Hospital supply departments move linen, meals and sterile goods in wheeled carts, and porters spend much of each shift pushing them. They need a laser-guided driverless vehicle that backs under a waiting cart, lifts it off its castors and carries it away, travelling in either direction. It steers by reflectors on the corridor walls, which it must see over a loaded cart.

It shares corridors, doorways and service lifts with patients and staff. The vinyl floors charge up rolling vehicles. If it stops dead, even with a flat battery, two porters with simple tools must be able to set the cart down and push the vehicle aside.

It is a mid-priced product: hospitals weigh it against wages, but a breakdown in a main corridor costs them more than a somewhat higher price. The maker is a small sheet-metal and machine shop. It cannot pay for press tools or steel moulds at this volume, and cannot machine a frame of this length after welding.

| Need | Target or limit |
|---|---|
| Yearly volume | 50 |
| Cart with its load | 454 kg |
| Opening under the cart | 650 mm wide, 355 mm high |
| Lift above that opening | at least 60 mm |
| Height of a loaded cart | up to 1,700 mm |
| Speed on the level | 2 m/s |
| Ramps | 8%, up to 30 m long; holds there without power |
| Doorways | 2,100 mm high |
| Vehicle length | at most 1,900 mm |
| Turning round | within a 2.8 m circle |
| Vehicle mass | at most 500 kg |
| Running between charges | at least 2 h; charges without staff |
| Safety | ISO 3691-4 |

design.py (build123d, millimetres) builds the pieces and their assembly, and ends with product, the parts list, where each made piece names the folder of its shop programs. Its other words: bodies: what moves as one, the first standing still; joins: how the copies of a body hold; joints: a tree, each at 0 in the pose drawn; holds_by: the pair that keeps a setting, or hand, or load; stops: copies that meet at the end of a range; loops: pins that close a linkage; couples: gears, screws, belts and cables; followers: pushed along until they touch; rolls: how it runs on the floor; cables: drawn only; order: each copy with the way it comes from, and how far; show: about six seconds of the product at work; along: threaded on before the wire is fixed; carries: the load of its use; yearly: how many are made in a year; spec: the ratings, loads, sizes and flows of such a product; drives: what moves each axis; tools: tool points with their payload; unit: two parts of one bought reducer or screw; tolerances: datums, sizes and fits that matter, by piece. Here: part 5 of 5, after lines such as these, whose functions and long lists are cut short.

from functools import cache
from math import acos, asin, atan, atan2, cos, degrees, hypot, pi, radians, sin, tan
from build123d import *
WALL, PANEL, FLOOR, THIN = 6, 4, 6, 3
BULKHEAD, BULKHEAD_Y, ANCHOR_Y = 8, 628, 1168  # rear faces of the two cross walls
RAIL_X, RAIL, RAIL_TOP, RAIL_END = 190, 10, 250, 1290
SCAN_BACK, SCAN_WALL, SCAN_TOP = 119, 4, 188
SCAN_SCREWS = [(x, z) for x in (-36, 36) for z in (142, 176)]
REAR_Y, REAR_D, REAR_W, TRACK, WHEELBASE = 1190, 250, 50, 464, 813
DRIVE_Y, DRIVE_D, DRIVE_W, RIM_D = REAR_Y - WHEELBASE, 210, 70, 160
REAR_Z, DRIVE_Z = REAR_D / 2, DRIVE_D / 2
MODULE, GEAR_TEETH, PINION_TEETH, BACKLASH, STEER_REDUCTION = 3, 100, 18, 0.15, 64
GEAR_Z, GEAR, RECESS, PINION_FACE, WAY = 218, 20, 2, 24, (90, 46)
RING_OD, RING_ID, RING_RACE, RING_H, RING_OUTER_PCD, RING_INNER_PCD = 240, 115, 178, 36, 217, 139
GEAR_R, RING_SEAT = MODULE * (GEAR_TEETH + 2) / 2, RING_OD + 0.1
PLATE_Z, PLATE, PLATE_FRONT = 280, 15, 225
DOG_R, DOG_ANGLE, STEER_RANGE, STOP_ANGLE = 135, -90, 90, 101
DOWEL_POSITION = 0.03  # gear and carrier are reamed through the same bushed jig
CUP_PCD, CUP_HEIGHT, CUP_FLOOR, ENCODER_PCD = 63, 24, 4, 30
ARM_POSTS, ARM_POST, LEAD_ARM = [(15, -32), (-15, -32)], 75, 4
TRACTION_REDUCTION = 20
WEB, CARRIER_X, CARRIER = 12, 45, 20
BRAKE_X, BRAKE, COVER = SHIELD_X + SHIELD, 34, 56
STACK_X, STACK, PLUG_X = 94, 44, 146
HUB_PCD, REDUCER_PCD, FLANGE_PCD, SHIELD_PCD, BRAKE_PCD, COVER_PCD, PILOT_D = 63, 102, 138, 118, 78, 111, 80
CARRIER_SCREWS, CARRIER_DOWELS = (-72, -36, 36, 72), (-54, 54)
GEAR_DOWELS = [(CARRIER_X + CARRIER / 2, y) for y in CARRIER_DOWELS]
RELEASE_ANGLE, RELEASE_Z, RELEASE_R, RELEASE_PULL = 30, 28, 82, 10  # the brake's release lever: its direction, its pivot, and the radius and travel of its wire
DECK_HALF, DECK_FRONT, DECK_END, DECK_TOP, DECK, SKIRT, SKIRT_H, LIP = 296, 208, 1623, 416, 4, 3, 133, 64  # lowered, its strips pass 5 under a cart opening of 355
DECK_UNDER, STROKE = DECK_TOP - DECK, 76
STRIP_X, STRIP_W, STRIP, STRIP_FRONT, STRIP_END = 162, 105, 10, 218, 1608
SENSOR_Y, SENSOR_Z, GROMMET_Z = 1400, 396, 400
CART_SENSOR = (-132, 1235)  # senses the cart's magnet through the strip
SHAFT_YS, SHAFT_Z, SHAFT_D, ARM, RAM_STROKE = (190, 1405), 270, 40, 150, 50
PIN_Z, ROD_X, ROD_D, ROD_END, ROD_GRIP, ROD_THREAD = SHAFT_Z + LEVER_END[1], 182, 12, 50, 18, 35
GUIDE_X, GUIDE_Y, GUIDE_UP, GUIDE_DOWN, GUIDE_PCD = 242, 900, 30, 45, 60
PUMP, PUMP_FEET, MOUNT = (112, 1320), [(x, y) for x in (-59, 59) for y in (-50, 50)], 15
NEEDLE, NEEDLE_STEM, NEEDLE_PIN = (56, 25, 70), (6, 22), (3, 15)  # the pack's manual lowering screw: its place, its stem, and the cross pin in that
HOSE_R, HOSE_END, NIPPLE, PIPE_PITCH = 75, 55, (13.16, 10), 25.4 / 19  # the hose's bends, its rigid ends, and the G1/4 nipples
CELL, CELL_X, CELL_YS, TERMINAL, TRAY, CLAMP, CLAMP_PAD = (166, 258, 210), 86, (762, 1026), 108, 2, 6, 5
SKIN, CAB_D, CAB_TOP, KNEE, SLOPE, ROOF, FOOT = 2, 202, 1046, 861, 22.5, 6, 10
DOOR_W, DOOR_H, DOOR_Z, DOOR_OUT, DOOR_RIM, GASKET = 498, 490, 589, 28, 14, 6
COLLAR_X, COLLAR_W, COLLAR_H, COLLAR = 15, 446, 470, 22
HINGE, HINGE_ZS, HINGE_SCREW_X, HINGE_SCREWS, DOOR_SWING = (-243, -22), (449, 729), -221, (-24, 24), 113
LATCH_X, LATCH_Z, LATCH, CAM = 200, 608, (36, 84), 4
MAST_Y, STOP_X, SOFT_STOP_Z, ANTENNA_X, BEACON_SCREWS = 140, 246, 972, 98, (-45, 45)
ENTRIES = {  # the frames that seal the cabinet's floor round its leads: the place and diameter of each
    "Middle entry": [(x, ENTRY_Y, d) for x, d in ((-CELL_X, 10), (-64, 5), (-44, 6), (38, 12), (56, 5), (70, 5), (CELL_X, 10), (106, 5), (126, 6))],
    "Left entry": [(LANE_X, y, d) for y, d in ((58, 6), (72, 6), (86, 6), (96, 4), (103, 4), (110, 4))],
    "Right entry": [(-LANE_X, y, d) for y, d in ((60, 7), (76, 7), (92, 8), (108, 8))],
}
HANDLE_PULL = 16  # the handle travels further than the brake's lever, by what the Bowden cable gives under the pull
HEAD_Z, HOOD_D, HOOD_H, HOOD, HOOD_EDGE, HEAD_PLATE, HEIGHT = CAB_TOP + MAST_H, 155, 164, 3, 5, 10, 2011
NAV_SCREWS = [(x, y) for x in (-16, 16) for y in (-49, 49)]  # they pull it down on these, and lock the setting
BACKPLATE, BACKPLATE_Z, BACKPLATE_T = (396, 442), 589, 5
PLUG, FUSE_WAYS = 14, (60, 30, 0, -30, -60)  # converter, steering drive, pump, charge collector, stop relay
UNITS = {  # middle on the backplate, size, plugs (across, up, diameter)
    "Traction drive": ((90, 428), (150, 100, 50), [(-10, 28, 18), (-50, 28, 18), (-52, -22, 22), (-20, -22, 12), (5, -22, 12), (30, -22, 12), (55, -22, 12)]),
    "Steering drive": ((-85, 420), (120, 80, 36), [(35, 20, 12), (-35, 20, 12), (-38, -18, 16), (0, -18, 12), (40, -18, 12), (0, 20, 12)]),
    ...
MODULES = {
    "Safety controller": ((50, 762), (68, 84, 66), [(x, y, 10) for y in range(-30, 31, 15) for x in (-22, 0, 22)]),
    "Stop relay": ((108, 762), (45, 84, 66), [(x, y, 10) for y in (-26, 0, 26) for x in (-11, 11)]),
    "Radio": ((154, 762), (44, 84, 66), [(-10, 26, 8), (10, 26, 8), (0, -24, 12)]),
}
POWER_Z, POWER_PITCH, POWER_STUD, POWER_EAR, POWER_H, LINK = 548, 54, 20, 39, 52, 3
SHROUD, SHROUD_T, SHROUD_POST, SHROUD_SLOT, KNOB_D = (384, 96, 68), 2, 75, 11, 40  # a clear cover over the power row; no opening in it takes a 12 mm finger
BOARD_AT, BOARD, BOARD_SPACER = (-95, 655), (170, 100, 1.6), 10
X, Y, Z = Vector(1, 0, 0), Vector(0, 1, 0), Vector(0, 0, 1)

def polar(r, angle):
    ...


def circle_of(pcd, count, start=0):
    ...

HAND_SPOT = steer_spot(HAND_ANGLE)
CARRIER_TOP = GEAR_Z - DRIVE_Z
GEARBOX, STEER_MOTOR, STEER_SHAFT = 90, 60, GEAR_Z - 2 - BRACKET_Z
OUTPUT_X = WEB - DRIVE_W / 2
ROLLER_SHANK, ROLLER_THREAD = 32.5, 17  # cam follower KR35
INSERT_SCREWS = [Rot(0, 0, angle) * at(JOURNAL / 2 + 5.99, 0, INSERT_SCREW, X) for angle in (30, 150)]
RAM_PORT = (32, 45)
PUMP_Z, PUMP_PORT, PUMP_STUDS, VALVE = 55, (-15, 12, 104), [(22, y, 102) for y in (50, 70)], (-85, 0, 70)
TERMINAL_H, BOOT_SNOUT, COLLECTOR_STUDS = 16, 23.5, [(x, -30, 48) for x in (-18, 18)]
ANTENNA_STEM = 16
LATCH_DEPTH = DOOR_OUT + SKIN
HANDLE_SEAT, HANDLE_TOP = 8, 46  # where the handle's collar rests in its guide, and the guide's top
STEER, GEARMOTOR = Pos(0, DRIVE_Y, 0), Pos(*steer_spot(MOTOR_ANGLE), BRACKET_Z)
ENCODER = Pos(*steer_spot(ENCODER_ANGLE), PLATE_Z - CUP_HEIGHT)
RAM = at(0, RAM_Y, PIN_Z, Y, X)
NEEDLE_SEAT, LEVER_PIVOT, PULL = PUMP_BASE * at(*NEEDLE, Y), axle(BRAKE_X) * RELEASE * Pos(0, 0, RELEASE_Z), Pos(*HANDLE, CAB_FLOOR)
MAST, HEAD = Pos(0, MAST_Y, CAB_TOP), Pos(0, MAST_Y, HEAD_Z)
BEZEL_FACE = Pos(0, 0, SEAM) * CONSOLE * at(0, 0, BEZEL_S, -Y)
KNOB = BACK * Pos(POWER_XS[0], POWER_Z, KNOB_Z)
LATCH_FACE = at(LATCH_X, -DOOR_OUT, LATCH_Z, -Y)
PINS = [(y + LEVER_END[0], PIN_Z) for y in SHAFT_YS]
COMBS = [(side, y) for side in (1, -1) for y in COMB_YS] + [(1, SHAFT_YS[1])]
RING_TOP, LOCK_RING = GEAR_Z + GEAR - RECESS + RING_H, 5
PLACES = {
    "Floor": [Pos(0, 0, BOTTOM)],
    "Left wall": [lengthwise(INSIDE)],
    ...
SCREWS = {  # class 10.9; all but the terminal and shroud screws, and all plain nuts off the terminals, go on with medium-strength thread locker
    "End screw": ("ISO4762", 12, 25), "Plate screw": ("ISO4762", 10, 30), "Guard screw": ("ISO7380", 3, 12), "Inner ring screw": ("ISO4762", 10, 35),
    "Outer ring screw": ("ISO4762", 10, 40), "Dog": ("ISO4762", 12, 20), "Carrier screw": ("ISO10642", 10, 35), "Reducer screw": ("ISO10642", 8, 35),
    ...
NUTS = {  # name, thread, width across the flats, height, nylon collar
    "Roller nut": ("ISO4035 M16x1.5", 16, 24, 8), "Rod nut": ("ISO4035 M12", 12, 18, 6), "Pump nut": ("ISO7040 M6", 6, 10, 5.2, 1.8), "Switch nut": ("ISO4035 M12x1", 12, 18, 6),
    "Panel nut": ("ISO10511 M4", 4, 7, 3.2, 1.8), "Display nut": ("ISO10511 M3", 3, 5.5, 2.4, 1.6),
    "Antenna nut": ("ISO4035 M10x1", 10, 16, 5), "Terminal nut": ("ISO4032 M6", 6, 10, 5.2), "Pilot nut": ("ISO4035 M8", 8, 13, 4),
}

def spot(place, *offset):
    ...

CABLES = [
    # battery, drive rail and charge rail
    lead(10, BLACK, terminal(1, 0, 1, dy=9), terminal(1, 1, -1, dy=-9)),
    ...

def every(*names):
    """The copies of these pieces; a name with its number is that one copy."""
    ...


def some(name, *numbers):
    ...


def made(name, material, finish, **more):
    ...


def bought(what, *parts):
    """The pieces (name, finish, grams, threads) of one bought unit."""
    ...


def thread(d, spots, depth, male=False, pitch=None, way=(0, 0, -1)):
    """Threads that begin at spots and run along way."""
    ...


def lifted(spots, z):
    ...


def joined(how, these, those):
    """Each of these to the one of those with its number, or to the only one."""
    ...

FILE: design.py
def put(names, way=None, travel=60):
    names = [names] if isinstance(names, str) else names
    return {"put": every(*names), **({"from": list(way), "travel": travel} if way is not None else {})}


def bring(names, *moves):
    """A step with its whole way, from its place outward."""
    return {**put(names), "path": [list(move) for move in moves]}


def along(names, travel=40, sign=1):
    """Steps that bring each copy in along its own z axis."""
    ways = {}
    for copy in every(*([names] if isinstance(names, str) else names)):
        name, _, number = copy.rpartition("-")
        place = PLACES[name][int(number) - 1]
        ways.setdefault(tuple(round(v, 4) + 0.0 for v in (spot(place, 0, 0, sign) - place.position)), []).append(copy)
    return [put(group, way, travel) for way, group in ways.items()]


def group(name, steps, way=None, travel=300, path=None):
    return [{"group": name, "steps": steps}, {"put": ["@" + name], **({"path": [list(move) for move in path]} if path else {"from": list(way), "travel": travel} if way is not None else {})}]


STEEL, SHEET, STRONG, ALLOY, TURNED, ALUMINIUM = "mild steel S235", "steel DC01", "structural steel S355", "alloy steel 42CrMo4", "steel C45", "aluminium 6061-T6"
WHITE, DARK, DECK_GREY, ZINC, BRIGHT = "#ecece8 paint", "#1c1d1f paint", "#63666a paint", "zinc steel", "aluminium"
ORIGIN, UP = [(0, 0, 0)], (0, 0, 1)
PANEL_THREAD = thread(22, ORIGIN, 14, True, 1)
WALLS = ["Left wall", "Right wall"]

PIECES = {
    **{name: piece for names, material, finish in [
        (["Left wall", "Right wall", "Guard lip", "Tail lip", "Front panel", "Tail panel", "Roof", "Cabinet foot", "Cabinet floor", "Nose shelf", "Panel tab"], STEEL, WHITE),
        (["Floor", "Socket cup", "Scanner wall", "Bulkhead", "Anchor wall", "Anchor beam", "Rail", "Axle boss", "Ram lug", "Block shelf", "Shelf post", "Guide shelf", "Ledge", "Reader pad"], STEEL, DARK),
        (["Cabinet shell", "Console", "Cabinet back", "Door collar", "Door"], SHEET, WHITE),
        (["Deck plate", "Left skirt", "Right skirt", "Long rib", "Cross rib", "Post pad", "Switch vane"], STEEL, DECK_GREY),
        (["Roller track"], STRONG, DECK_GREY),
        (["Drive plate", "Steering bracket", "Wheel carrier", "End washer", "Pinion washer", "Switch bracket", "Clamp bar", "Tie rod", "Scanner plate", "Lead arm", "Lowering rod"], STEEL, ZINC),
        (["Loop trough"], "stainless steel 304", "steel"),
        (["Battery tray", "Long divider", "Cross divider"], SHEET, DARK),
        (["Lift shaft", "Crank", "Ram lever", "Latch cam"], STRONG, ZINC),
        (["Rear axle", "Inner spacer", "Bearing spacer", "Rod spacer", "Pillar", "Drive hub"], TURNED, ZINC),
        (["Guide post"], TURNED, "chrome"),
        (["Encoder pinion", "Hand pinion"], TURNED, "blackened steel"),
        (["Steering gear", "Motor shaft", "Ram pin", "Stop pin"], ALLOY, "blackened steel"),
        (["Steering pinion"], "case-hardening steel 16MnCr5", "steel"),
        (["Guide", "Hand bush"], "cast iron", "blackened steel"),
        (["Motor housing", "End shield", "Encoder cup", "Head plate", "Backplate"], ALUMINIUM, BRIGHT),
        (["Operator panel"], "aluminium 5052-H32", DARK),
        (["Guard ring", "Cable bridge"], "acetal (POM)", "white plastic"),
        (["Bus link"], "copper", "copper"),
        (["Deck strip"], "rubber NBR", "#2b2b2d rubber"),
        (["Clamp pad", "Earthing strap", "Cable comb"], "rubber NBR", "black rubber"),
        (["Door gasket"], "foam", "black foam"),
        (["Brake cover", "Lead liner", "Lead clamp"], "PA12", "#2b2b2d plastic"),
        (["Shroud"], "PC V0", "clear"),
        (["Hood"], ALUMINIUM, WHITE),
        (["Mast"], "aluminium A356", WHITE),
        (["Interface board"], "FR4", "green plastic"),
    ] for piece_name in names for name, piece in made(piece_name, material, finish).items()},
    **{name: {"bought": f"{standard} M{d}x{length}"} for name, (standard, d, length) in SCREWS.items()},
    **{name: {"bought": nut[0]} for name, nut in NUTS.items()},
    "Ring dowel": {"bought": "ISO2338 8x24"},
    "Carrier dowel": {"bought": "ISO2338 8x24"},
    "Key pin": {"bought": "ISO2338 6x10"},
    "Stator pin": {"bought": "ISO2338 4x10"},
    "Lowering pin": {"bought": "ISO2338 3x10"},
    "Block washer": {"bought": "ISO7089 M10"},
    "Pin clip": {"bought": "DIN6799 12"},
    "Motor bearing inner": {"bought": "BEARING 6203"},
    "Motor bearing outer": {"bought": "BEARING 6203"},
    "Panel stud": {"bought": "STUD M4x12", "finish": "blackened steel"},
    "Display stud": {"bought": "STUD M3x12", "finish": "blackened steel"},
    "Standoff": {"bought": "STANDOFF M6x12"},
    "Trough nut": {"bought": "CLINCH M5", "material": "stainless steel 420", "finish": "steel"},  # hardened, as it must be for stainless sheet
    **bought("heavy washer DIN 7349, 17 x 40 x 6", ("Roller washer", "zinc steel", 48)),
    **bought("wave spring for a 6203, 33 x 39, free height 3", ("Wave spring", "blackened steel", 1.5)),
    **bought("parallel key DIN 6885 A 5 x 5 x 20", ("Shaft key", "steel", 4)),
    **bought("parallel key DIN 6885 A 6 x 6 x 18", ("Pinion key", "steel", 5)),

    **bought("lock ring M22 x 1 for panel devices", ("Lock ring", "black plastic", 2, thread(22, [(0, 0, LOCK_RING)], LOCK_RING, pitch=1))),
    "Grommet": {"bought": "rubber grommet for a 12 hole in 6 mm plate, bore 4", "material": "rubber EPDM", "finish": "black rubber", "grams": 1.3},
    "Cover grommet": {"bought": "rubber grommet for a 12 hole in a 5 mm wall, bore 5", "material": "rubber EPDM", "finish": "black rubber", "grams": 1.1},
    "Rod grommet": {"bought": "rubber grommet for a 16 hole in 4 mm plate, bore 12", "material": "rubber EPDM", "finish": "black rubber", "grams": 1.2},
    "Terminal boot": {"bought": "push-on insulating boot for an M6 battery terminal", "material": "rubber EPDM", "finish": "black rubber", "grams": 12},
    **{name: piece for entry, leads in ENTRIES.items() for name, piece in bought(f"split cable entry frame IP54 with inserts for {len(leads)} leads", (entry, "black plastic", 12 * len(leads))).items()},
    **bought("cord grip for 8 mm cable, on a post with an M5 stud", ("Cord grip", "black plastic", 14, thread(5, ORIGIN, FLOOR, True))),
    **bought("thin sensor nut M18 x 1", ("Sensor nut", "brass", 8, thread(18, [(0, 0, 4)], 4, pitch=1))),
    **bought("hexagon spacer M3 x 10, male and female", ("Board spacer", "brass", 2, thread(3, ORIGIN, BACKPLATE_T, True), thread(3, [(0, 0, BOARD_SPACER)], BOARD_SPACER - 3))),
    **bought("polyamide hexagon spacer M4 x 75, male and female", ("Shroud post", "black plastic", 4, thread(4, ORIGIN, BACKPLATE_T, True), thread(4, [(0, 0, SHROUD_POST)], 10))),
    **bought("steel hexagon spacer M6 x 75, male and female", ("Arm post", "zinc steel", 50, thread(6, ORIGIN, 12, True), thread(6, [(0, 0, ARM_POST)], 15))),
    **bought("ball bearing 6206-2RS, 30 x 62 x 16", ("Wheel bearing inner", "steel", 65), ("Wheel bearing outer", "steel", 135)),
    **bought("wheel 250 x 50, polyurethane on cast iron, 1000 kg", ("Rear wheel", "#44474b paint", 5000), ("Rear tyre", "#8a5a1e plastic", 1050)),
    **bought("press-on tyre 210 x 70 for a rim of 160, polyurethane on a steel band", ("Drive tyre", "#8a5a1e plastic", 2200)),
    **bought("sealed four-point slewing bearing 115 x 240 x 44", ("Slewing outer ring", "steel", 5200), ("Slewing inner ring", "steel", 3800, thread(10, lifted(circle_of(RING_INNER_PCD, 8, 22.5), RING_H), 24))),
    **bought("planetary wheel reducer 20:1, 200 N m, with tapered roller bearings and lip seal", ("Reducer", "#35506e paint", 3200, thread(8, lifted(circle_of(REDUCER_PCD, 6), CARRIER_X), 18)),
             ("Reducer output", "steel", 2000, thread(8, lifted(circle_of(HUB_PCD, 6), OUTPUT_X), 18, way=UP)), ("Reducer input", "steel", 160)),
    **bought("frameless brushless motor 48 V 1.5 kW, 4 N m, peak 10, 3640 rpm, with winding sensor and key slot", ("Stator", "copper", 2500), ("Rotor", "blackened steel", 950)),
    **bought("spring-applied brake 48 V 20 W, 10 N m, with self-returning hand release for a Bowden cable", ("Brake", "zinc steel", 1250, thread(3, [(-26, 0, BRAKE), (26, 0, BRAKE)], 8)),
             ("Brake disc", "blackened steel", 130), ("Brake lever", "zinc steel", 40)),
    **bought(f"pull handle for a Bowden cable, with return spring and no catch, travel {HANDLE_PULL}", ("Release guide", "zinc steel", 60), ("Release handle", "#b3211a plastic", 30)),
    **bought("sine-cosine safety encoder 24 V, 1024 periods, absolute over one turn, hollow shaft 10", ("Motor encoder", "black plastic", 50), ("Encoder disc", "steel", 20)),
    **bought("angled motor socket with its keyed plug, three poles of 45 A, peak 100 A, and two for signals", ("Power socket", "steel", 120, thread(16, ORIGIN, 7, True, 1.5))),
    **bought("planetary gearbox 64:1 with brushless motor 48 V 200 W, 3000 rpm", ("Steering gearbox", "blackened steel", 1500, thread(5, circle_of(66, 4), 12)),
             ("Steering output", "steel", 1100, thread(6, [(0, 0, STEER_SHAFT + GEAR + 3.5)], 16)), ("Steering motor", "#1c1d1f paint", 1000), ("Steering rotor", "steel", 450)),
    **bought("multi-turn absolute safety encoder 24 V, 40 mm, shaft 10", ("Steering encoder", "aluminium", 140, thread(3, circle_of(ENCODER_PCD, 3), 8, way=UP)), ("Encoder shaft", "steel", 25)),
    **bought("self-aligning pillow block bearing UCP205, sealed, with grease nipple", ("Pillow block", "#35506e paint", 700),
             ("Block insert", "steel", 100, *[thread(6, [spot(place, 0, 0, -1.5)], 4.5, way=spot(place, 0, 0, -1) - place.position) for place in INSERT_SCREWS])),
    **bought("cam follower KR35, sealed", ("Roller stud", "steel", 105, thread(16, [(0, 0, ROLLER_SHANK)], ROLLER_THREAD, True, 1.5)), ("Roller", "steel", 65)),
    **bought("rod end PHS12, female M12", ("Rod end", "zinc steel", 85, thread(ROD_D, [(ROD_END, 0, 0)], 24, way=(-1, 0, 0))), ("Rod ball", "steel", 25)),
    **bought("single-acting hydraulic cylinder, bore 40, rod 22, stroke 50, 160 bar, with breather and hose-break valve", ("Ram barrel", "#1c1d1f paint", 1500, thread(NIPPLE[0], [(-RAM_PORT[0], 0, RAM_PORT[1])], NIPPLE[1], True, PIPE_PITCH, (-1, 0, 0))), ("Ram rod", "chrome", 650)),
    **bought("hydraulic power pack 48 V 500 W, 1.3 l/min, with check valve, throttled lowering valve 48 V, manual lowering screw and relief valve 110 bar",
             ("Power pack", "#44474b paint", 6500, thread(NIPPLE[0], [PUMP_PORT], NIPPLE[1], True, PIPE_PITCH, UP), thread(10, [NEEDLE], 16, pitch=1, way=(0, -1, 0))),
             ("Lowering screw", "steel", 14, thread(10, ORIGIN, 13.5, True, 1))),
    **bought("swaged hose end DN6 with G1/4 swivel nut", ("Hose end", "zinc steel", 55, thread(NIPPLE[0], ORIGIN, NIPPLE[1], pitch=PIPE_PITCH, way=UP))),
    **bought("rubber mount 20 x 15 with two M6 studs", ("Rubber mount", "black plastic", 16, thread(6, ORIGIN, FLOOR, True), thread(6, [(0, 0, MOUNT + 13)], 13, True))),
    **bought("inductive proximity switch M12, 24 V, range 4", ("Lift switch", "steel", 25, thread(12, ORIGIN, 39, True, 1))),
    **bought("magnetic proximity sensor M18, 24 V, range 70", ("Cart sensor", "black plastic", 45, thread(18, ORIGIN, 42, True, 1))),
    **bought("splitter for two sensors 24 V, with three plugs", ("Sensor splitter", "black plastic", 25)),
    **bought("sealed lead-acid battery 12 V 75 Ah with M6 terminals", ("Battery", "#3a3c40 plastic", 22750, thread(6, [(0, y, CELL[2] + TERMINAL_H) for y in (-TERMINAL, TERMINAL)], 12))),
    **bought("battery link with fuse 80 V 150 A in an insulating sleeve", ("Link fuse", "black plastic", 160)),
    **bought("two-pole charge collector 60 V 50 A with sprung copper shoes", ("Collector", "#d9b310 plastic", 600), ("Collector shoe", "copper", 85)),
    **bought("two-pole shrouded battery socket 60 V 50 A", ("Charge socket", "#6f7377 plastic", 90)),
    **bought("CAN input and output box 24 V with twelve M12 ports", ("Junction box", "#35506e plastic", 450)),
    **bought("safety laser scanner 24 V 4 W, 270 degrees", ("Safety scanner", "#d9b310 paint", 650, thread(5, [(x, 0, z - SCAN_TOP) for x, z in SCAN_SCREWS], 10, way=(0, -1, 0))), ("Scanner window", "#151517 plastic", 150)),
    **bought("navigation laser scanner 24 V 25 W, 360 degrees, with the motor that turns its head 8 times a second", ("Navigation scanner", "#35506e paint", 2700, thread(5, NAV_SCREWS, 16, way=UP)), ("Scanner head", "#151517 plastic", 500)),
    **bought("barcode reader 24 V 3 W", ("Cart reader", "#151517 plastic", 220)),
    **bought("voice speaker 24 V 10 W with amplifier and message store", ("Speaker", "black plastic", 260)),
    **bought("LED marker lamp 24 V 1 W, amber", ("Lamp", "#3d1c08 plastic", 40)),
    **bought("LED beacon 24 V 6 W", ("Beacon", "#dcdcda plastic", 320, thread(6, [(x, 0, 0) for x in BEACON_SCREWS], 12, way=UP))),
    **bought("whip antenna 2.4 GHz with bulkhead thread", ("Antenna", "black plastic", 30, thread(10, ORIGIN, ANTENNA_STEM, True, 1))),
    **bought("emergency stop button 22 mm, two break contacts 24 V 3 A", ("Emergency stop", "chrome", 50, PANEL_THREAD), ("Mushroom", "#8c1410 plastic", 12)),
    **bought("flush push button 22 mm, 24 V 3 A", ("Soft stop", "#77797c paint", 40, PANEL_THREAD)),
    **bought("lit push button 22 mm, 24 V 3 A", ("Start button", "white plastic", 30, PANEL_THREAD)),
    **bought("LED pilot lamp 8 mm, 24 V 0.2 W", ("Pilot lamp", "#77797c plastic", 5, thread(8, ORIGIN, 14, True))),
    **bought("USB A panel socket 5 V", ("Data socket", "black plastic", 10)),
    **bought("key switch 22 mm, three positions, 60 V 3 A", ("Key switch", "#3a3c40 paint", 55, PANEL_THREAD)),
    **bought("key switch 22 mm, spring return to the middle from both sides, two make contacts 60 V 3 A and two positive-opening break contacts", ("Rescue key", "#3a3c40 paint", 65, PANEL_THREAD)),
    **bought("pendant socket 22 mm, eight poles, 24 V", ("Pendant socket", "steel", 40, PANEL_THREAD)),
    **bought("touch display 6.5 inch, 24 V 8 W", ("Display", "#dfe6ec plastic", 520)),
    **bought("concealed door hinge, 113 degrees", ("Hinge base", "zinc steel", 95, thread(4, [(HINGE_SCREW_X - HINGE[0], -HINGE[1], dz / 2) for dz in HINGE_SCREWS], 12, way=(0, -1, 0))),
             ("Hinge leaf", "zinc steel", 55, thread(4, [(HINGE_SCREW_X - HINGE[0], 0, dz) for dz in HINGE_SCREWS], 4, way=(0, -1, 0)))),
    **bought("quarter-turn door latch with escutcheon", ("Latch", "#242527 paint", 90, thread(22, ORIGIN, 18, True, 1)), ("Latch plug", "#242527 paint", 35, thread(6, [(0, 0, 0.2 - LATCH_DEPTH - CAM)], 14, way=UP))),
    **bought("servo drive 48 V 45 A, peak 100 A, with safe torque off and CAN", ("Traction drive", "#2b2b2d paint", 1300)),
    **bought("servo drive 48 V 10 A, peak 20 A, with safe torque off and CAN", ("Steering drive", "#2b2b2d paint", 450)),
    **bought("fuse block 58 V, five ways, with fuses of 10, 10, 25, 50 and 5 A", ("Fuse block", "black plastic", 210)),
    **bought("DC converter 48 V to 24 V, 240 W, with remote switch and cut-off at 44 V", ("Converter", "aluminium", 750)),
    **bought("vehicle computer 24 V 12 W, fanless", ("Computer", "#35506e paint", 900)),
    **bought("safety controller 24 V 5 W with speed monitor for two encoders and six safe outputs, rail clip", ("Safety controller", "#d9b310 plastic", 380)),
    **bought("safety relay with two circuits of force-guided contacts 60 V 2 A and coil suppressors, coils 24 V, rail clip", ("Stop relay", "#d9b310 plastic", 220)),
    **bought("precharge resistor 22 ohm in an aluminium case, 60 V, 50 W for short pulses", ("Precharge resistor", "aluminium", 45)),
    **bought("wireless client 24 V 4 W, rail clip", ("Radio", "#6f7377 plastic", 260)),
    **bought("mounting rail EN 60715, 35 x 7.5", ("Mounting rail", "zinc steel", 50)),
    **{name: piece for what, part, *more in [
        ("battery isolator 60 V 150 A, a quarter turn with detents, for mounting behind a cover, with clip-in knob", ("Isolator", "#3a3c40 plastic", 260), ("Isolator knob", "#b3211a plastic", 20)), ("fuse 80 V 125 A in its holder", ("Main fuse", "#3a3c40 plastic", 150)),
        ("contactor 48 V 125 A with mirror contact, coil 24 V", ("Contactor", "black plastic", 380)), ("stud block 60 V 150 A", ("Minus block", "#35506e plastic", 140)),
    ] for name, piece in bought(what, (*part, thread(6, [(0, y, POWER_H + PLUG) for y in (-POWER_STUD, POWER_STUD)], PLUG, True)), *more).items()},
}
PIECES["Deck plate"]["threads"] = thread(18, [(CART_SENSOR[0], CART_SENSOR[1] - DECK_FRONT, 0)], DECK, pitch=1)
PIECES["Left skirt"]["threads"] = thread(18, [(SENSOR_Y, SENSOR_Z, SKIRT)], SKIRT, pitch=1)


def rear_wheel(i):
    return [f"Rear wheel-{i}", f"Rear tyre-{i}", *some("Wheel bearing outer", i, i + 2)]


def crank_shaft(i):
    names = ("Crank", "Block insert", "Roller stud", "Roller", "Roller washer", "Roller nut", "Rod ball", "Rod spacer", "Rod screw")
    return [f"Lift shaft-{i}"] + [f"{name}-{2 * i - k}" for name in names for k in (1, 0)] + some("Insert screw", *range(4 * i - 3, 4 * i + 1))


def tie_rod(i):
    return [f"Tie rod-{i}", *some("Rod end", i, i + 2), *some("Rod nut", i, i + 2)]


def hinge(name, parent, moves, place, axis, **more):
    return {"name": name, "type": "hinge", "on": parent, "moves": moves, "at": list(place), "axis": list(axis), **more}


def bearing(kind, i):
    return [f"{kind} bearing inner-{i}", f"{kind} bearing outer-{i}"]


def wheel_steps(i, out):
    steps = [put([f"Rear wheel-{i}", f"Rear tyre-{i}"]), put(bearing("Wheel", i), -out), put(f"Bearing spacer-{i}", out), put(bearing("Wheel", i + 2), out)]
    return [*group(f"rear wheel {i}", steps, Z), put(f"Inner spacer-{i}", Z, 250), put(f"Rear axle-{i}", out, 110), *[bring(f"{name}-{i}", -out * 40, Y * 40, Z * 200) for name in ("End washer", "End screw")]]


def shaft_steps(i):
    steps = [put(f"Lift shaft-{i}"), *([put("Ram lever-1", X, 300), put("Ram lever-2", -X, 300)] if i == 2 else [])]
    steps += [put(f"Crank-{2 * i - 1}", X), put(f"Crank-{2 * i}", -X)]
    steps = group(f"crank shaft {i}", steps)
    for k, out in ((2 * i - 1, X), (2 * i, -X)):
        steps += [put([f"Roller stud-{k}", f"Roller-{k}"], -out), put(f"Roller washer-{k}", out, 40), put(f"Roller nut-{k}", out, 30)]
        steps += [put([f"Pillow block-{k}", f"Block insert-{k}"], out), *along(some("Insert screw", 2 * k - 1, 2 * k), 30)]
    return group(f"lift shaft {i}", steps, path=[Z * 2, Y * 7, Z * 300] if i == 1 else [Z * 300])


def rod_steps(i, out):
    steps = [put(f"Tie rod-{i}"), put(f"Rod nut-{i}", -Y), put(f"Rod nut-{i + 2}", Y), put([f"Rod end-{i}", f"Rod ball-{i}"], -Y), put([f"Rod end-{i + 2}", f"Rod ball-{i + 2}"], Y)]
    return group(f"tie rod {i}", steps, path=[Z * 40, Y * 15, Z * 80, -out * 60, Z * 200])


def guide_steps(i):
    return group(f"guide {i}", [put(f"Guide-{i}"), put(f"Key pin-{i}", Y, 30), put(f"Guide post-{i}", Z, 170), put(f"End washer-{i + 2}", -Z, 20), put(f"End screw-{i + 2}", -Z, 40)], Z, 200)


CHASSIS = [
    put("Floor"), put("Battery tray", Z), put("Long divider", Z), put("Cross divider", Z),
    put("Bulkhead", Z, 300), put("Rail", Z, 300), put("Anchor wall", Z, 300), put("Anchor beam", Y, 130), put("Ram lug", Y, 130), put("Scanner wall", Z, 300), put("Shelf post", Z, 300),
    put("Left wall", X), put("Right wall", -X), put("Axle boss", Z, 250), put("Reader pad", Z, 150), put("Block shelf", Z, 150), put("Guide shelf", Z, 150), put("Ledge", Z, 150),
    put("Guard lip", -Y), put("Tail lip", Y), put("Tail panel", Y), put("Nose shelf", Z),
]
FRONT_STEPS = [*group("front weldment", [put("Front panel"), put("Socket cup", Y, 40), put("Panel tab", Y)]), *along("Pendant socket", 70), *along("Lock ring-9", 35)]
SCANNER_STEPS = [put(["Safety scanner-1", "Scanner window-1"]), put("Scanner plate", Y), *along("Sunk scanner screw")]
TRACTION_MOTOR = [
    put("Motor housing"), *along("Stator pin", 20), put("Stator", X, 100),
    *group("motor rotor", [put("Motor shaft"), put("Rotor", X, 140), put(bearing("Motor", 1), -X), put(bearing("Motor", 2), X, 80), put("Shaft key-1", Z, 20)], X, 160),
    *group("end shield", [put("End shield"), put("Wave spring", -X, 30)], X, 80), *along("Shield screw"), put("Shaft key-2", Z, 20), put(["Brake", "Brake disc", "Brake lever"], X), *along("Brake screw", 60),
    put(["Motor encoder", "Encoder disc"], X, 30), *along("Motor encoder screw"), put("Brake cover", X, 70), *along("Cover grommet", 20), *along("Cover screw", 70), put("Power socket", Z, 30),
]
DRIVE_UNIT = [
    put("Wheel carrier"), put("Carrier dowel", Z, 30), put(["Reducer", "Reducer output", "Reducer input"], -X), *along("Reducer screw", 50),
    *group("drive wheel", [put("Drive hub"), put("Drive tyre", -X, 90)], -X, 100), *along("Hub screw"),
    *group("traction motor", TRACTION_MOTOR, X, 80), *along("Housing screw", 180),
    put("Lead liner", Z), put("Steering gear", Z), *along("Carrier screw", 50), *along(["Dog", "Arm post"]),
    *group("slewing bearing", [put(["Slewing inner ring", "Slewing outer ring"]), put("Ring dowel", Z, 30)], Z, 100), *along("Outer ring screw", 60),
]
STEERING_DRIVE = [
    put("Steering bracket"), put("Pillar", Z), *along("Lower pillar screw"), put(["Steering gearbox", "Steering output", "Steering motor", "Steering rotor"], -Z, 70),
    *along("Gearbox screw", 90), *along("Pinion key", 12), put("Steering pinion", Z, 80), put("Pinion washer", Z), *along("Pinion screw"),
]
ANGLE_SENSOR = [put("Encoder cup"), put(["Steering encoder", "Encoder shaft"], Z), *along("Encoder screw"), put("Encoder pinion", -Z), *along("Set screw")]
BACKPLATE_STEPS = [
    put("Backplate"), put(list(UNITS) + ["Precharge resistor", "Isolator", "Main fuse", "Contactor", "Minus block", "Mounting rail"], -Y),
    *along(["Unit screw", "Rail screw", "Board spacer", "Shroud post"], 110),
    put("Safety controller", X, 190), put("Stop relay", X, 130), put("Radio", X, 100), put("Bus link", -Y), *along("Terminal nut"), put("Isolator knob", -Y), put("Interface board", -Y), *along("Board screw"),
]
MAST_STEPS = [
    put("Mast"), put("Head plate", Z), *along("Head screw"), *along("Levelling screw", 20), put(["Navigation scanner", "Scanner head"], Z), *along("Navigation screw", 30),
    put("Hood", Z, 240), bring(some("Hood screw", 1, 2), (0, 0, -30), (0, -120, 0)), bring(some("Hood screw", 3, 4), (0, 0, -30), (0, 120, 0)),
    *along(some("Lamp", 1, 2, 3, 4)), *along(some("Lamp screw", *range(1, 9))),
]
PANEL_STEPS = [
    put("Operator panel"), *along(["Panel stud", "Display stud"], 20, -1), *along(["Display", "Data socket"], 30, -1), *along("Display nut"),
    *along(["Start button", "Pilot lamp", "Key switch"], 50), *along([*some("Lock ring", 5, 6), "Pilot nut"]),
]
DOOR_STEPS = [put("Door"), put("Door gasket", Y), put(["Latch", "Latch plug"], -Y), *along("Lock ring-10"), *along("Latch cam"), *along("Cam screw")]
PANEL_OUT = spot(BEZEL_FACE, 0, 0, 1) - BEZEL_FACE.position
HOOK = 25  # the door comes at this angle, hooks its cam behind the opening's edge, and swings onto its hinges
CABINET = [
    *group("cabinet weldment", [put("Cabinet shell"), put("Console", Z, 200), put("Roof", Z), put("Cabinet floor", -Z), put("Cabinet foot", -Z), put("Door collar-1", -Y), put("Door collar-2", -Y), put("Cabinet back", Y)]),
    *along("Standoff", 30, -1), *group("mast", MAST_STEPS, Z, 60), bring("Mast screw", -Z * 400, -Y * 250), put(["Beacon", "Antenna"], Z, 30), bring(["Beacon screw", "Antenna nut"], -Z * 400, -Y * 250),
    put(["Emergency stop", "Mushroom"], Z, 45), *[bring(f"Lock ring-{i}", -Z * 35, -out * 120, -Z * 400, -Y * 250) for i, out in ((1, X), (2, -X))],
    *along(some("Soft stop", 1, 2), 45), *[bring(f"Lock ring-{i}", -out * 160, -Z * 400, -Y * 250) for i, out in ((3, X), (4, -X))],
    *group("operator panel", PANEL_STEPS, PANEL_OUT, 70), bring("Panel nut", -PANEL_OUT * 60, -Z * 300, -Y * 250),
    put(["Hinge base", "Hinge leaf"], -Y), bring("Hinge screw", Y * 20, X * 60, -Y * 150),
    *group("backplate", BACKPLATE_STEPS, -Y, 250), *along("Backplate screw"),
    *[bring(name, Z * 60, -out * 40, -Y * 30, -out * 110, -Y * 200) for name, out in (("Left entry", X), ("Right entry", -X))], bring(["Middle entry", "Charge socket"], Z * 60, -X * 10, -Y * 200),
    bring(["Release guide", "Release handle"], Z * 60, -Y * 200), bring("Release screw", Z * 25, -Y * 25, Z * 35, -Y * 200),
    bring(some("Entry screw", 1, 2) + ["Socket screw"], Z * 60, -Y * 30, -X * 10, -Y * 200),
    *[bring(some("Entry screw", i, i + 1), Z * 60, -out * 40, -Y * 30, -out * 110, -Y * 200) for i, out in ((3, X), (5, -X))],
]
DOOR_FITTING = [
    {"group": "door", "steps": DOOR_STEPS}, {**bring("@door", (*polar(-14, HOOK), 0), -Y * 100), "turn": {"at": [COLLAR_X + COLLAR_W / 2 - 8, SKIN, DOOR_Z], "axis": list(Z), "angle": HOOK}},
    *along("Door screw"),
]
DECK_STEPS = [
    *group("deck weldment", [put("Deck plate"), put("Long rib", -Z), put("Cross rib", -Z), put(["Roller track", "Post pad", "Switch vane"], -Z), put("Left skirt", X), put("Right skirt", -X)]),
    *along("Grommet", 20), *along("Cart sensor", 60, -1), *along("Sensor nut", 55), put("Sensor splitter", -Z), *along("Splitter screw"), put("Deck strip", Z),
]
# The cranks are welded to their shafts in one jig; the tie rods' lengths level the deck; pillow blocks, posts and gears are greased.
# The deck goes on and comes off with the lift down, where the posts rest on their guides; the rescue key or the lowering screw lowers it. Two screws free it, and it lifts straight up on two M10 eye bolts:
# battery, link fuse, lift and rear electrics are then reached from above. With the loop's arm and trough off, the drive unit and the steering motor come out from below, on a lift table.
# The controls, the other fuses, the isolator, the charge socket and the board lie behind the door. So do the two screws of the front panel: it comes off forward,
# its pendant socket is unplugged, and the front scanner is unscrewed from the front and lifted out over the guard lip.
# With no power at all, a pull of about 150 N on the handle behind the door frees the brake for as long as it is held, and one turn of the lowering rod, with a socket through the rear slot, lets the deck down.
# With the cart rolled off, the same socket on an extension goes through the left deck strip and steers the front wheel by the hand pinion.
# The navigation scanner is levelled last, on the finished vehicle, by its set screws under the head plate.
ORDER = [
    *group("chassis", CHASSIS),
    *[bring(f"Cable comb-{i}", *([] if BULKHEAD_Y < y < REAR_Y else [Y * (-20 if y > DRIVE_Y else 20), -X * side * 90]), Z * 300) for i, (side, y) in enumerate(COMBS, 1)],
    *along(["Lamp-5", "Lamp-6", "Soft stop-3", "Rescue key"], 70), *along(some("Lamp screw", 9, 10, 11, 12)), *along(some("Lock ring", 7, 8), 35),
    put(["Safety scanner-2", "Scanner window-2"], Z, 300), *along("Scanner screw", 25),
    bring("Cart reader", X * 25, Y * 45, X * 50, Z * 200), bring("Reader screw", X * 85, Z * 200), put("Speaker", Z, 250), bring("Speaker screw", -Y * 60, Z * 250),
    put("Earthing strap", Z, 350), *along("Strap screw", 25), *wheel_steps(1, X), *wheel_steps(2, -X),
    put(["Collector", "Collector shoe"], Z, 300), put("Rubber mount", Z, 300), *along("Collector screw"), put("Power pack", Z, 300), *along("Pump nut", 250), put("Junction box", Z, 300), *along("Junction screw"),
    bring("Lowering screw", Y * 25, Z * 250), put("Rod grommet", Y, 130), put("Lowering rod", Y, 260), put("Lowering pin", Z, 200),
    *guide_steps(1), *guide_steps(2), *along("Guide screw", 170),
    bring("Cord grip", Z * 15, X * 60, Z * 320), put(["Ram barrel", "Ram rod"], Z, 200), bring("Ram pin-1", -X * 60, Z * 200), put("Pin clip-1", Z, 120), *along("Hose end", 30),
    *shaft_steps(1), *rod_steps(1, X), *rod_steps(2, -X), *shaft_steps(2), *along("Block washer", 50), *along("Block screw", 50), bring("Ram pin-2", -X * 60, Y * 20, Z * 250), bring("Pin clip-2", Z * 25, Y * 20, Z * 200),
    bring(some("Rod spacer", 1, 2), -Y * 60, Z * 300), bring(some("Rod spacer", 3, 4), Y * 30, Z * 300),
    *[bring(some("Rod screw", i, i + 2), -out * 45, Y * 20, Z * 300) for i, out in ((1, X), (2, -X))],
    *group("lift switches", [put("Switch bracket"), *along("Lift switch", 50), *along("Switch nut", 35)], Z, 200), *along("Bracket screw"),
    *group("drive plate", [put("Drive plate"), put(["Stop pin", "Guard ring"], Z), *along("Guard screw"), put("Hand bush", -Z), put("Hand pinion", -Z, 100), put("Pin clip-3", X, 40)], Z, 120), *along("Plate screw"),
    *group("angle sensor", ANGLE_SENSOR, -Z, 320), *along("Cup screw"), *group("drive unit", DRIVE_UNIT, -Z, 320), *along("Inner ring screw", 50),
    *group("steering drive", STEERING_DRIVE, -Z, 300), *along("Upper pillar screw"),
    put("Battery", Z, 300), *[step for i in (1, 2) for step in group(f"battery clamp {i}", [put(f"Clamp bar-{i}"), put(f"Clamp pad-{i}", -Z)], Z, 80)], *along("Clamp screw"),
    put("Cable bridge", Z), *group("trough", [put("Loop trough"), *along("Trough nut", 20)], Z, 60), *along("Bridge screw"), put("Lead arm", Z), *along("Arm screw"),
    put(some("Lead clamp", 1, 3, 5), Z), put(some("Lead clamp", 2, 4, 6), Z), *along(["Arm clamp screw", "Trough clamp screw", "Loop clamp screw"], 60),
    put("Link fuse", Z, 100), *along("Terminal screw", 80), put("Terminal boot", Z, 80),
    *group("cabinet", CABINET, Z, 80), *along("Foot screw", 320), put("Shroud", -Y, 250), *along("Shroud screw", 150),
    *group("front scanner", SCANNER_STEPS, path=[Z * 14, -Y * 160]), *along("Scanner plate screw", 140),
    *group("front panel", FRONT_STEPS, -Y, 100), bring("Front screw", Z * 70, -Y * 100), *DOOR_FITTING,
    *group("deck", DECK_STEPS, Z, 250), *along("Post screw"),
]

product = {
    "name": "Hospital cart carrier",
    "yearly": 50,
    "pieces": PIECES,
    "bodies": {
        "frame": ["Floor-1"],
        "steering": every("Steering gear", "Slewing outer ring", "Outer ring screw", "Dog", "Carrier screw", "Carrier dowel", "Wheel carrier", "Reducer", "Reducer screw", "Motor housing", "Housing screw", "Stator",
                          "Motor bearing outer", "End shield", "Wave spring", "Shield screw", "Brake", "Brake screw", "Motor encoder", "Motor encoder screw", "Brake cover", "Cover screw", "Cover grommet", "Power socket",
                          "Stator pin", "Lead liner", "Arm post", "Lead arm", "Arm screw", *some("Lead clamp", 1, 2), "Arm clamp screw"),
        "brake lever": every("Brake lever"),
        "release handle": every("Release handle"),
        "lowering screw": every("Lowering screw", "Lowering rod", "Lowering pin"),
        "isolator knob": every("Isolator knob"),
        "drive wheel": every("Drive hub", "Drive tyre", "Hub screw", "Reducer output"),
        "traction rotor": every("Motor shaft", "Rotor", "Shaft key", "Motor bearing inner", "Reducer input", "Brake disc", "Encoder disc"),
        "steering pinion": every("Steering pinion", "Steering output", "Pinion key", "Pinion washer", "Pinion screw"),
        "steering rotor": every("Steering rotor"),
        "encoder pinion": every("Encoder pinion", "Encoder shaft", "Set screw"),
        "hand pinion": every("Hand pinion", "Pin clip-3"),
        "left wheel": rear_wheel(1),
        "right wheel": rear_wheel(2),
        "deck": every("Deck plate", "Left skirt", "Right skirt", "Long rib", "Cross rib", "Roller track", "Post pad", "Switch vane", "Guide post", "Post screw", "Deck strip",
                      "Cart sensor", "Sensor nut", "Grommet", "Sensor splitter", "Splitter screw", *some("End washer", 3, 4), *some("End screw", 3, 4)),
        "front cranks": crank_shaft(1),
        "rear cranks": crank_shaft(2) + every("Ram lever", "Ram pin-2", "Pin clip-2"),
        "left tie rod": tie_rod(1),
        "right tie rod": tie_rod(2),
        "ram barrel": ["Ram barrel-1", "Hose end-2"],
        "ram rod": ["Ram rod-1"],
        "scanner head": ["Scanner head-1"],
        "door": every("Door", "Door gasket", "Hinge leaf", "Door screw", "Latch", "Lock ring-10"),
        "latch": every("Latch plug", "Latch cam", "Cam screw"),
    },
    "joins": [
        # MIG welds of the chassis; the outer seams are ground flush, and the nose shelf is welded from below
        *joined("weld", WALLS + ["Guard lip", "Tail lip", "Bulkhead", "Anchor wall", "Rail", "Ram lug", "Scanner wall", "Shelf post"], "Floor"),
        *[join for name in ("Axle boss", "Block shelf", "Shelf post", "Guide shelf", "Ledge") for join in joined("weld", name, WALLS)],
        *[join for wall in WALLS for join in joined("weld", ["Nose shelf", "Tail panel", "Guard lip", "Tail lip", "Bulkhead", "Scanner wall"], wall)],
        *joined("weld", "Rail", "Bulkhead"), *joined("weld", ["Rail", "Ram lug"], "Anchor wall"), *joined("weld", "Guide shelf", "Rail"), *joined("weld", "Block shelf", "Shelf post"),
        *joined("weld", ["Anchor wall", "Rail", "Ram lug"], "Anchor beam"),
        *joined("weld", ["Socket cup", "Panel tab"], "Front panel"), *joined("weld", "Reader pad", "Right wall"),
        *joined("weld", "Battery tray", "Floor"), *joined("weld", ["Long divider", "Cross divider"], "Battery tray"),
        # TIG welds of the cabinet, stitch welds of the deck, fillet welds of the crank shafts
        *joined("weld", ["Console", "Roof", "Cabinet foot", "Cabinet floor", "Door collar", "Cabinet back"], "Cabinet shell"), *joined("weld", ["Console", "Cabinet back"], "Roof"),
        *joined("weld", "Cabinet back", "Cabinet floor"),
        *joined("weld", ["Left skirt", "Right skirt", "Long rib", "Cross rib", "Roller track", "Post pad", "Switch vane"], "Deck plate"),
        *joined("weld", "Cross rib", "Left skirt"), *joined("weld", "Cross rib", "Right skirt"),
        *joined("weld", "Crank", some("Lift shaft", 1, 1, 2, 2)), *joined("weld", "Ram lever", "Lift shaft-2"),
        *joined("press", "Key pin", "Guide"), *joined("press", "Terminal boot", "Terminal screw"), *joined("press", "Wheel bearing outer", "Rear wheel"), *joined("press", "Drive tyre", "Drive hub"),
        *joined("press", "Motor bearing inner", "Motor shaft"), *joined("glue", "Encoder disc", "Motor shaft"), *joined("press", "Motor bearing outer-1", "Motor housing"),
        *joined("press", "Stop pin", "Drive plate"), *joined("press", "Hand bush", "Drive plate"), *joined("press", "Ring dowel", "Slewing inner ring"), *joined("press", "Carrier dowel", "Wheel carrier"),
        *joined("press", "Stator pin", "Motor housing"), *joined("press", "Lowering pin", "Lowering rod"),
        *joined("press", ["Panel stud", "Display stud"], "Operator panel"), *joined("press", "Standoff", "Cabinet back"), *joined("press", "Trough nut", "Loop trough"),
        *joined("glue", "Stator", "Motor housing"), *joined("glue", "Rotor", "Motor shaft"),
        *joined("glue", "Deck strip", "Deck plate"), *joined("glue", "Door gasket", "Door"), *joined("glue", "Clamp pad", "Clamp bar"),
        *joined("glue", "Cable comb", [WALLS[side < 0] for side, _ in COMBS]),
        *joined("clamp", list(MODULES), "Mounting rail"),  # by their own spring clips
    ],
    "joints": [
        hinge("steering", "frame", "steering", (0, DRIVE_Y, PLATE_Z - RING_H / 2), Z, range=[-STEER_RANGE, STEER_RANGE]),  # the dog meets its pins 4.7 degrees further on, 3 before the two motors would touch
        hinge("traction", "steering", "drive wheel", (0, DRIVE_Y, DRIVE_Z), X),
        hinge("traction rotor", "steering", "traction rotor", (STACK_X, DRIVE_Y, DRIVE_Z), X),
        hinge("steering pinion", "frame", "steering pinion", GEARMOTOR.position, Z),
        hinge("steering rotor", "frame", "steering rotor", spot(GEARMOTOR, 0, 0, -GEARBOX), Z),
        hinge("encoder pinion", "frame", "encoder pinion", ENCODER.position, Z),
        hinge("hand pinion", "frame", "hand pinion", (*HAND_SPOT, PLATE_Z), Z),
        hinge("left wheel", "frame", "left wheel", (TRACK / 2, REAR_Y, REAR_Z), X),
        hinge("right wheel", "frame", "right wheel", (-TRACK / 2, REAR_Y, REAR_Z), X),
        {"name": "lift", "type": "slide", "on": "frame", "moves": "deck", "at": [GUIDE_X, GUIDE_Y, RAIL_TOP], "axis": list(Z), "range": [-STROKE, 0]},
        hinge("rear cranks", "frame", "rear cranks", (0, SHAFT_YS[1], SHAFT_Z), X),
        hinge("front cranks", "frame", "front cranks", (0, SHAFT_YS[0], SHAFT_Z), X),
        hinge("left tie rod", "rear cranks", "left tie rod", (ROD_X, *PINS[1]), X),
        hinge("right tie rod", "rear cranks", "right tie rod", (-ROD_X, *PINS[1]), X),
        hinge("ram swing", "frame", "ram barrel", RAM.position, X),
        {"name": "ram", "type": "slide", "on": "ram barrel", "moves": "ram rod", "at": list(spot(RAM, 0, 0, 130)), "axis": list(Y), "range": [-RAM_STROKE, 0]},
        hinge("scanner", "frame", "scanner head", spot(HEAD, 0, 0, HOOD_H), Z),
        hinge("door", "frame", "door", (*HINGE, DOOR_Z), -Z, range=[0, DOOR_SWING], after={"latch": 90}),
        hinge("latch", "door", "latch", LATCH_FACE.position, Y, range=[0, 90], holds_by=["Latch cam-1", "Cabinet shell-1"]),
        hinge("isolator", "frame", "isolator knob", KNOB.position, -Y, range=[0, 90], holds_by=["Isolator knob-1", "Isolator-1"]),
        {"name": "brake release", "type": "slide", "on": "frame", "moves": "release handle", "at": list(spot(PULL, 0, 0, HANDLE_TOP)), "axis": list(Z), "range": [0, HANDLE_PULL], "holds_by": "hand"},
        hinge("brake lever", "steering", "brake lever", LEVER_PIVOT.position, spot(LEVER_PIVOT, 0, 1, 0) - LEVER_PIVOT.position),
        {"name": "lowering screw", "type": "screw", "on": "frame", "moves": "lowering screw", "at": list(NEEDLE_SEAT.position), "axis": list(Y), "pitch": 1, "range": [0, 360]},
    ],
    "stops": [
        {"joint": "lift", "at": -STROKE, "between": ["Guide post-1", "Guide-1"]},
        {"joint": "lift", "at": 0, "between": ["End washer-3", "Guide-1"]},
        {"joint": "door", "at": 0, "between": ["Door gasket-1", "Door collar-1"]},
        {"joint": "door", "at": DOOR_SWING, "between": ["Door-1", "Hinge base-1"]},
        *[{"joint": "isolator", "at": end, "between": ["Isolator knob-1", "Isolator-1"]} for end in (0, 90)],
        *[{"joint": "brake release", "at": end, "between": ["Release handle-1", "Release guide-1"]} for end in (0, HANDLE_PULL)],
        {"joint": "lowering screw", "at": 0, "between": ["Lowering screw-1", "Power pack-1"]},
    ],
    "loops": [
        {"between": ["left tie rod", "front cranks"], "at": [ROD_X, *PINS[0]], "axis": list(X)},
        {"between": ["right tie rod", "front cranks"], "at": [-ROD_X, *PINS[0]], "axis": list(X)},
        {"between": ["ram rod", "rear cranks"], "at": [0, *PINS[1]], "axis": list(X)},
    ],
    "followers": [{"joint": "lift", "between": ["Roller track-3", "Roller-3"], "toward": -1}],
    "couples": [
        {"follows": "traction rotor", "drive": "traction", "ratio": TRACTION_REDUCTION, "between": ["Reducer input-1", "Reducer output-1"], "unit": True},
        {"follows": "steering pinion", "drive": "steering", "ratio": -GEAR_TEETH / PINION_TEETH, "between": ["Steering pinion-1", "Steering gear-1"]},
        {"follows": "encoder pinion", "drive": "steering", "ratio": -GEAR_TEETH / PINION_TEETH, "between": ["Encoder pinion-1", "Steering gear-1"]},
        {"follows": "hand pinion", "drive": "steering", "ratio": -GEAR_TEETH / PINION_TEETH, "between": ["Hand pinion-1", "Steering gear-1"]},
        {"follows": "steering rotor", "drive": "steering pinion", "ratio": STEER_REDUCTION, "between": ["Steering rotor-1", "Steering output-1"], "unit": True},
        {"follows": "brake lever", "drive": "brake release", "ratio": degrees(RELEASE_PULL / RELEASE_R) / HANDLE_PULL, "cable": True},
    ],
    "drives": [
        {"joint": "traction", "by": ["Stator-1", "Rotor-1"], "rated": 76, "peak": 190, "speed": 1092, "brake": True},  # loaded, 18 on the level and 91 on an 8% ramp, for 5 minutes at most; the winding sensor watches that
        {"joint": "steering", "by": ["Steering motor-1", "Steering rotor-1"], "rated": 100, "peak": 190, "speed": 50},  # the drive's current limit sets the peak
        {"joint": "ram", "by": ["Ram barrel-1", "Ram rod-1"], "rated": 11300, "peak": 13800, "speed": 17, "brake": True},  # at 90 and 110 bar; it lowers by the deck's weight, and its brake is the check valve
        {"joint": "scanner", "by": ["Navigation scanner-1", "Scanner head-1"], "rated": 0.05, "peak": 0.1, "speed": 2880},
    ],
    "tools": [{"on": "Deck plate-1", "at": [0, (STRIP_FRONT + STRIP_END) / 2, DECK_TOP + STRIP], "payload_kg": 454}],
    "rolls": {"along": list(-Y), "wheels": [["traction", "Drive tyre-1"], ["left wheel", "Rear tyre-1"], ["right wheel", "Rear tyre-2"]], "driven_by": "traction"},
    "carries": [{"on": every("Deck strip"), "newtons": 4450}],
    "tolerances": {
        "Steering gear": {"general": "ISO 2768-mK", "datums": [[-RING_RACE / 2, 0, GEAR - RECESS], [-RING_SEAT / 2, 0, GEAR - RECESS / 2], [*GEAR_DOWELS[0], GEAR / 2]],
                          "features": [{"at": [x, y, GEAR / 2], "size": "H7", "position": DOWEL_POSITION} for x, y in GEAR_DOWELS]},
        "Wheel carrier": {"general": "ISO 2768-mK", "datums": [[WAY[1] / 2 + 4, CARRIER_TOP, CARRIER / 2], [WAY[1], CARRIER_TOP - 10, 0], [CARRIER_DOWELS[0], CARRIER_TOP - 5, CARRIER / 2]],
                          "features": [{"at": [x, CARRIER_TOP - 5, CARRIER / 2], "size": "H7", "position": DOWEL_POSITION} for x in CARRIER_DOWELS]},
    },
    "cables": CABLES,
    "order": ORDER,
    "show": [
        {"move": {"ram": -RAM_STROKE, "scanner": 360}, "seconds": 1},
        {"move": {"traction": -330, "scanner": 1080}, "seconds": 1.5},
        {"move": {"ram": 0, "scanner": 1440}, "seconds": 1.2},
        {"move": {"steering": 60, "scanner": 1620}, "seconds": 0.7},
        {"move": {"steering": -45, "scanner": 1800}, "seconds": 0.8},
        {"move": {"steering": 0, "scanner": 1980}, "seconds": 0.5},
        {"move": {"traction": 165, "scanner": 2880}, "seconds": 2},
    ],
    "spec": {"size": [2 * DECK_HALF, 1651, HEIGHT], "grams": 432000, "volts": 48, "watts": 2400},
}
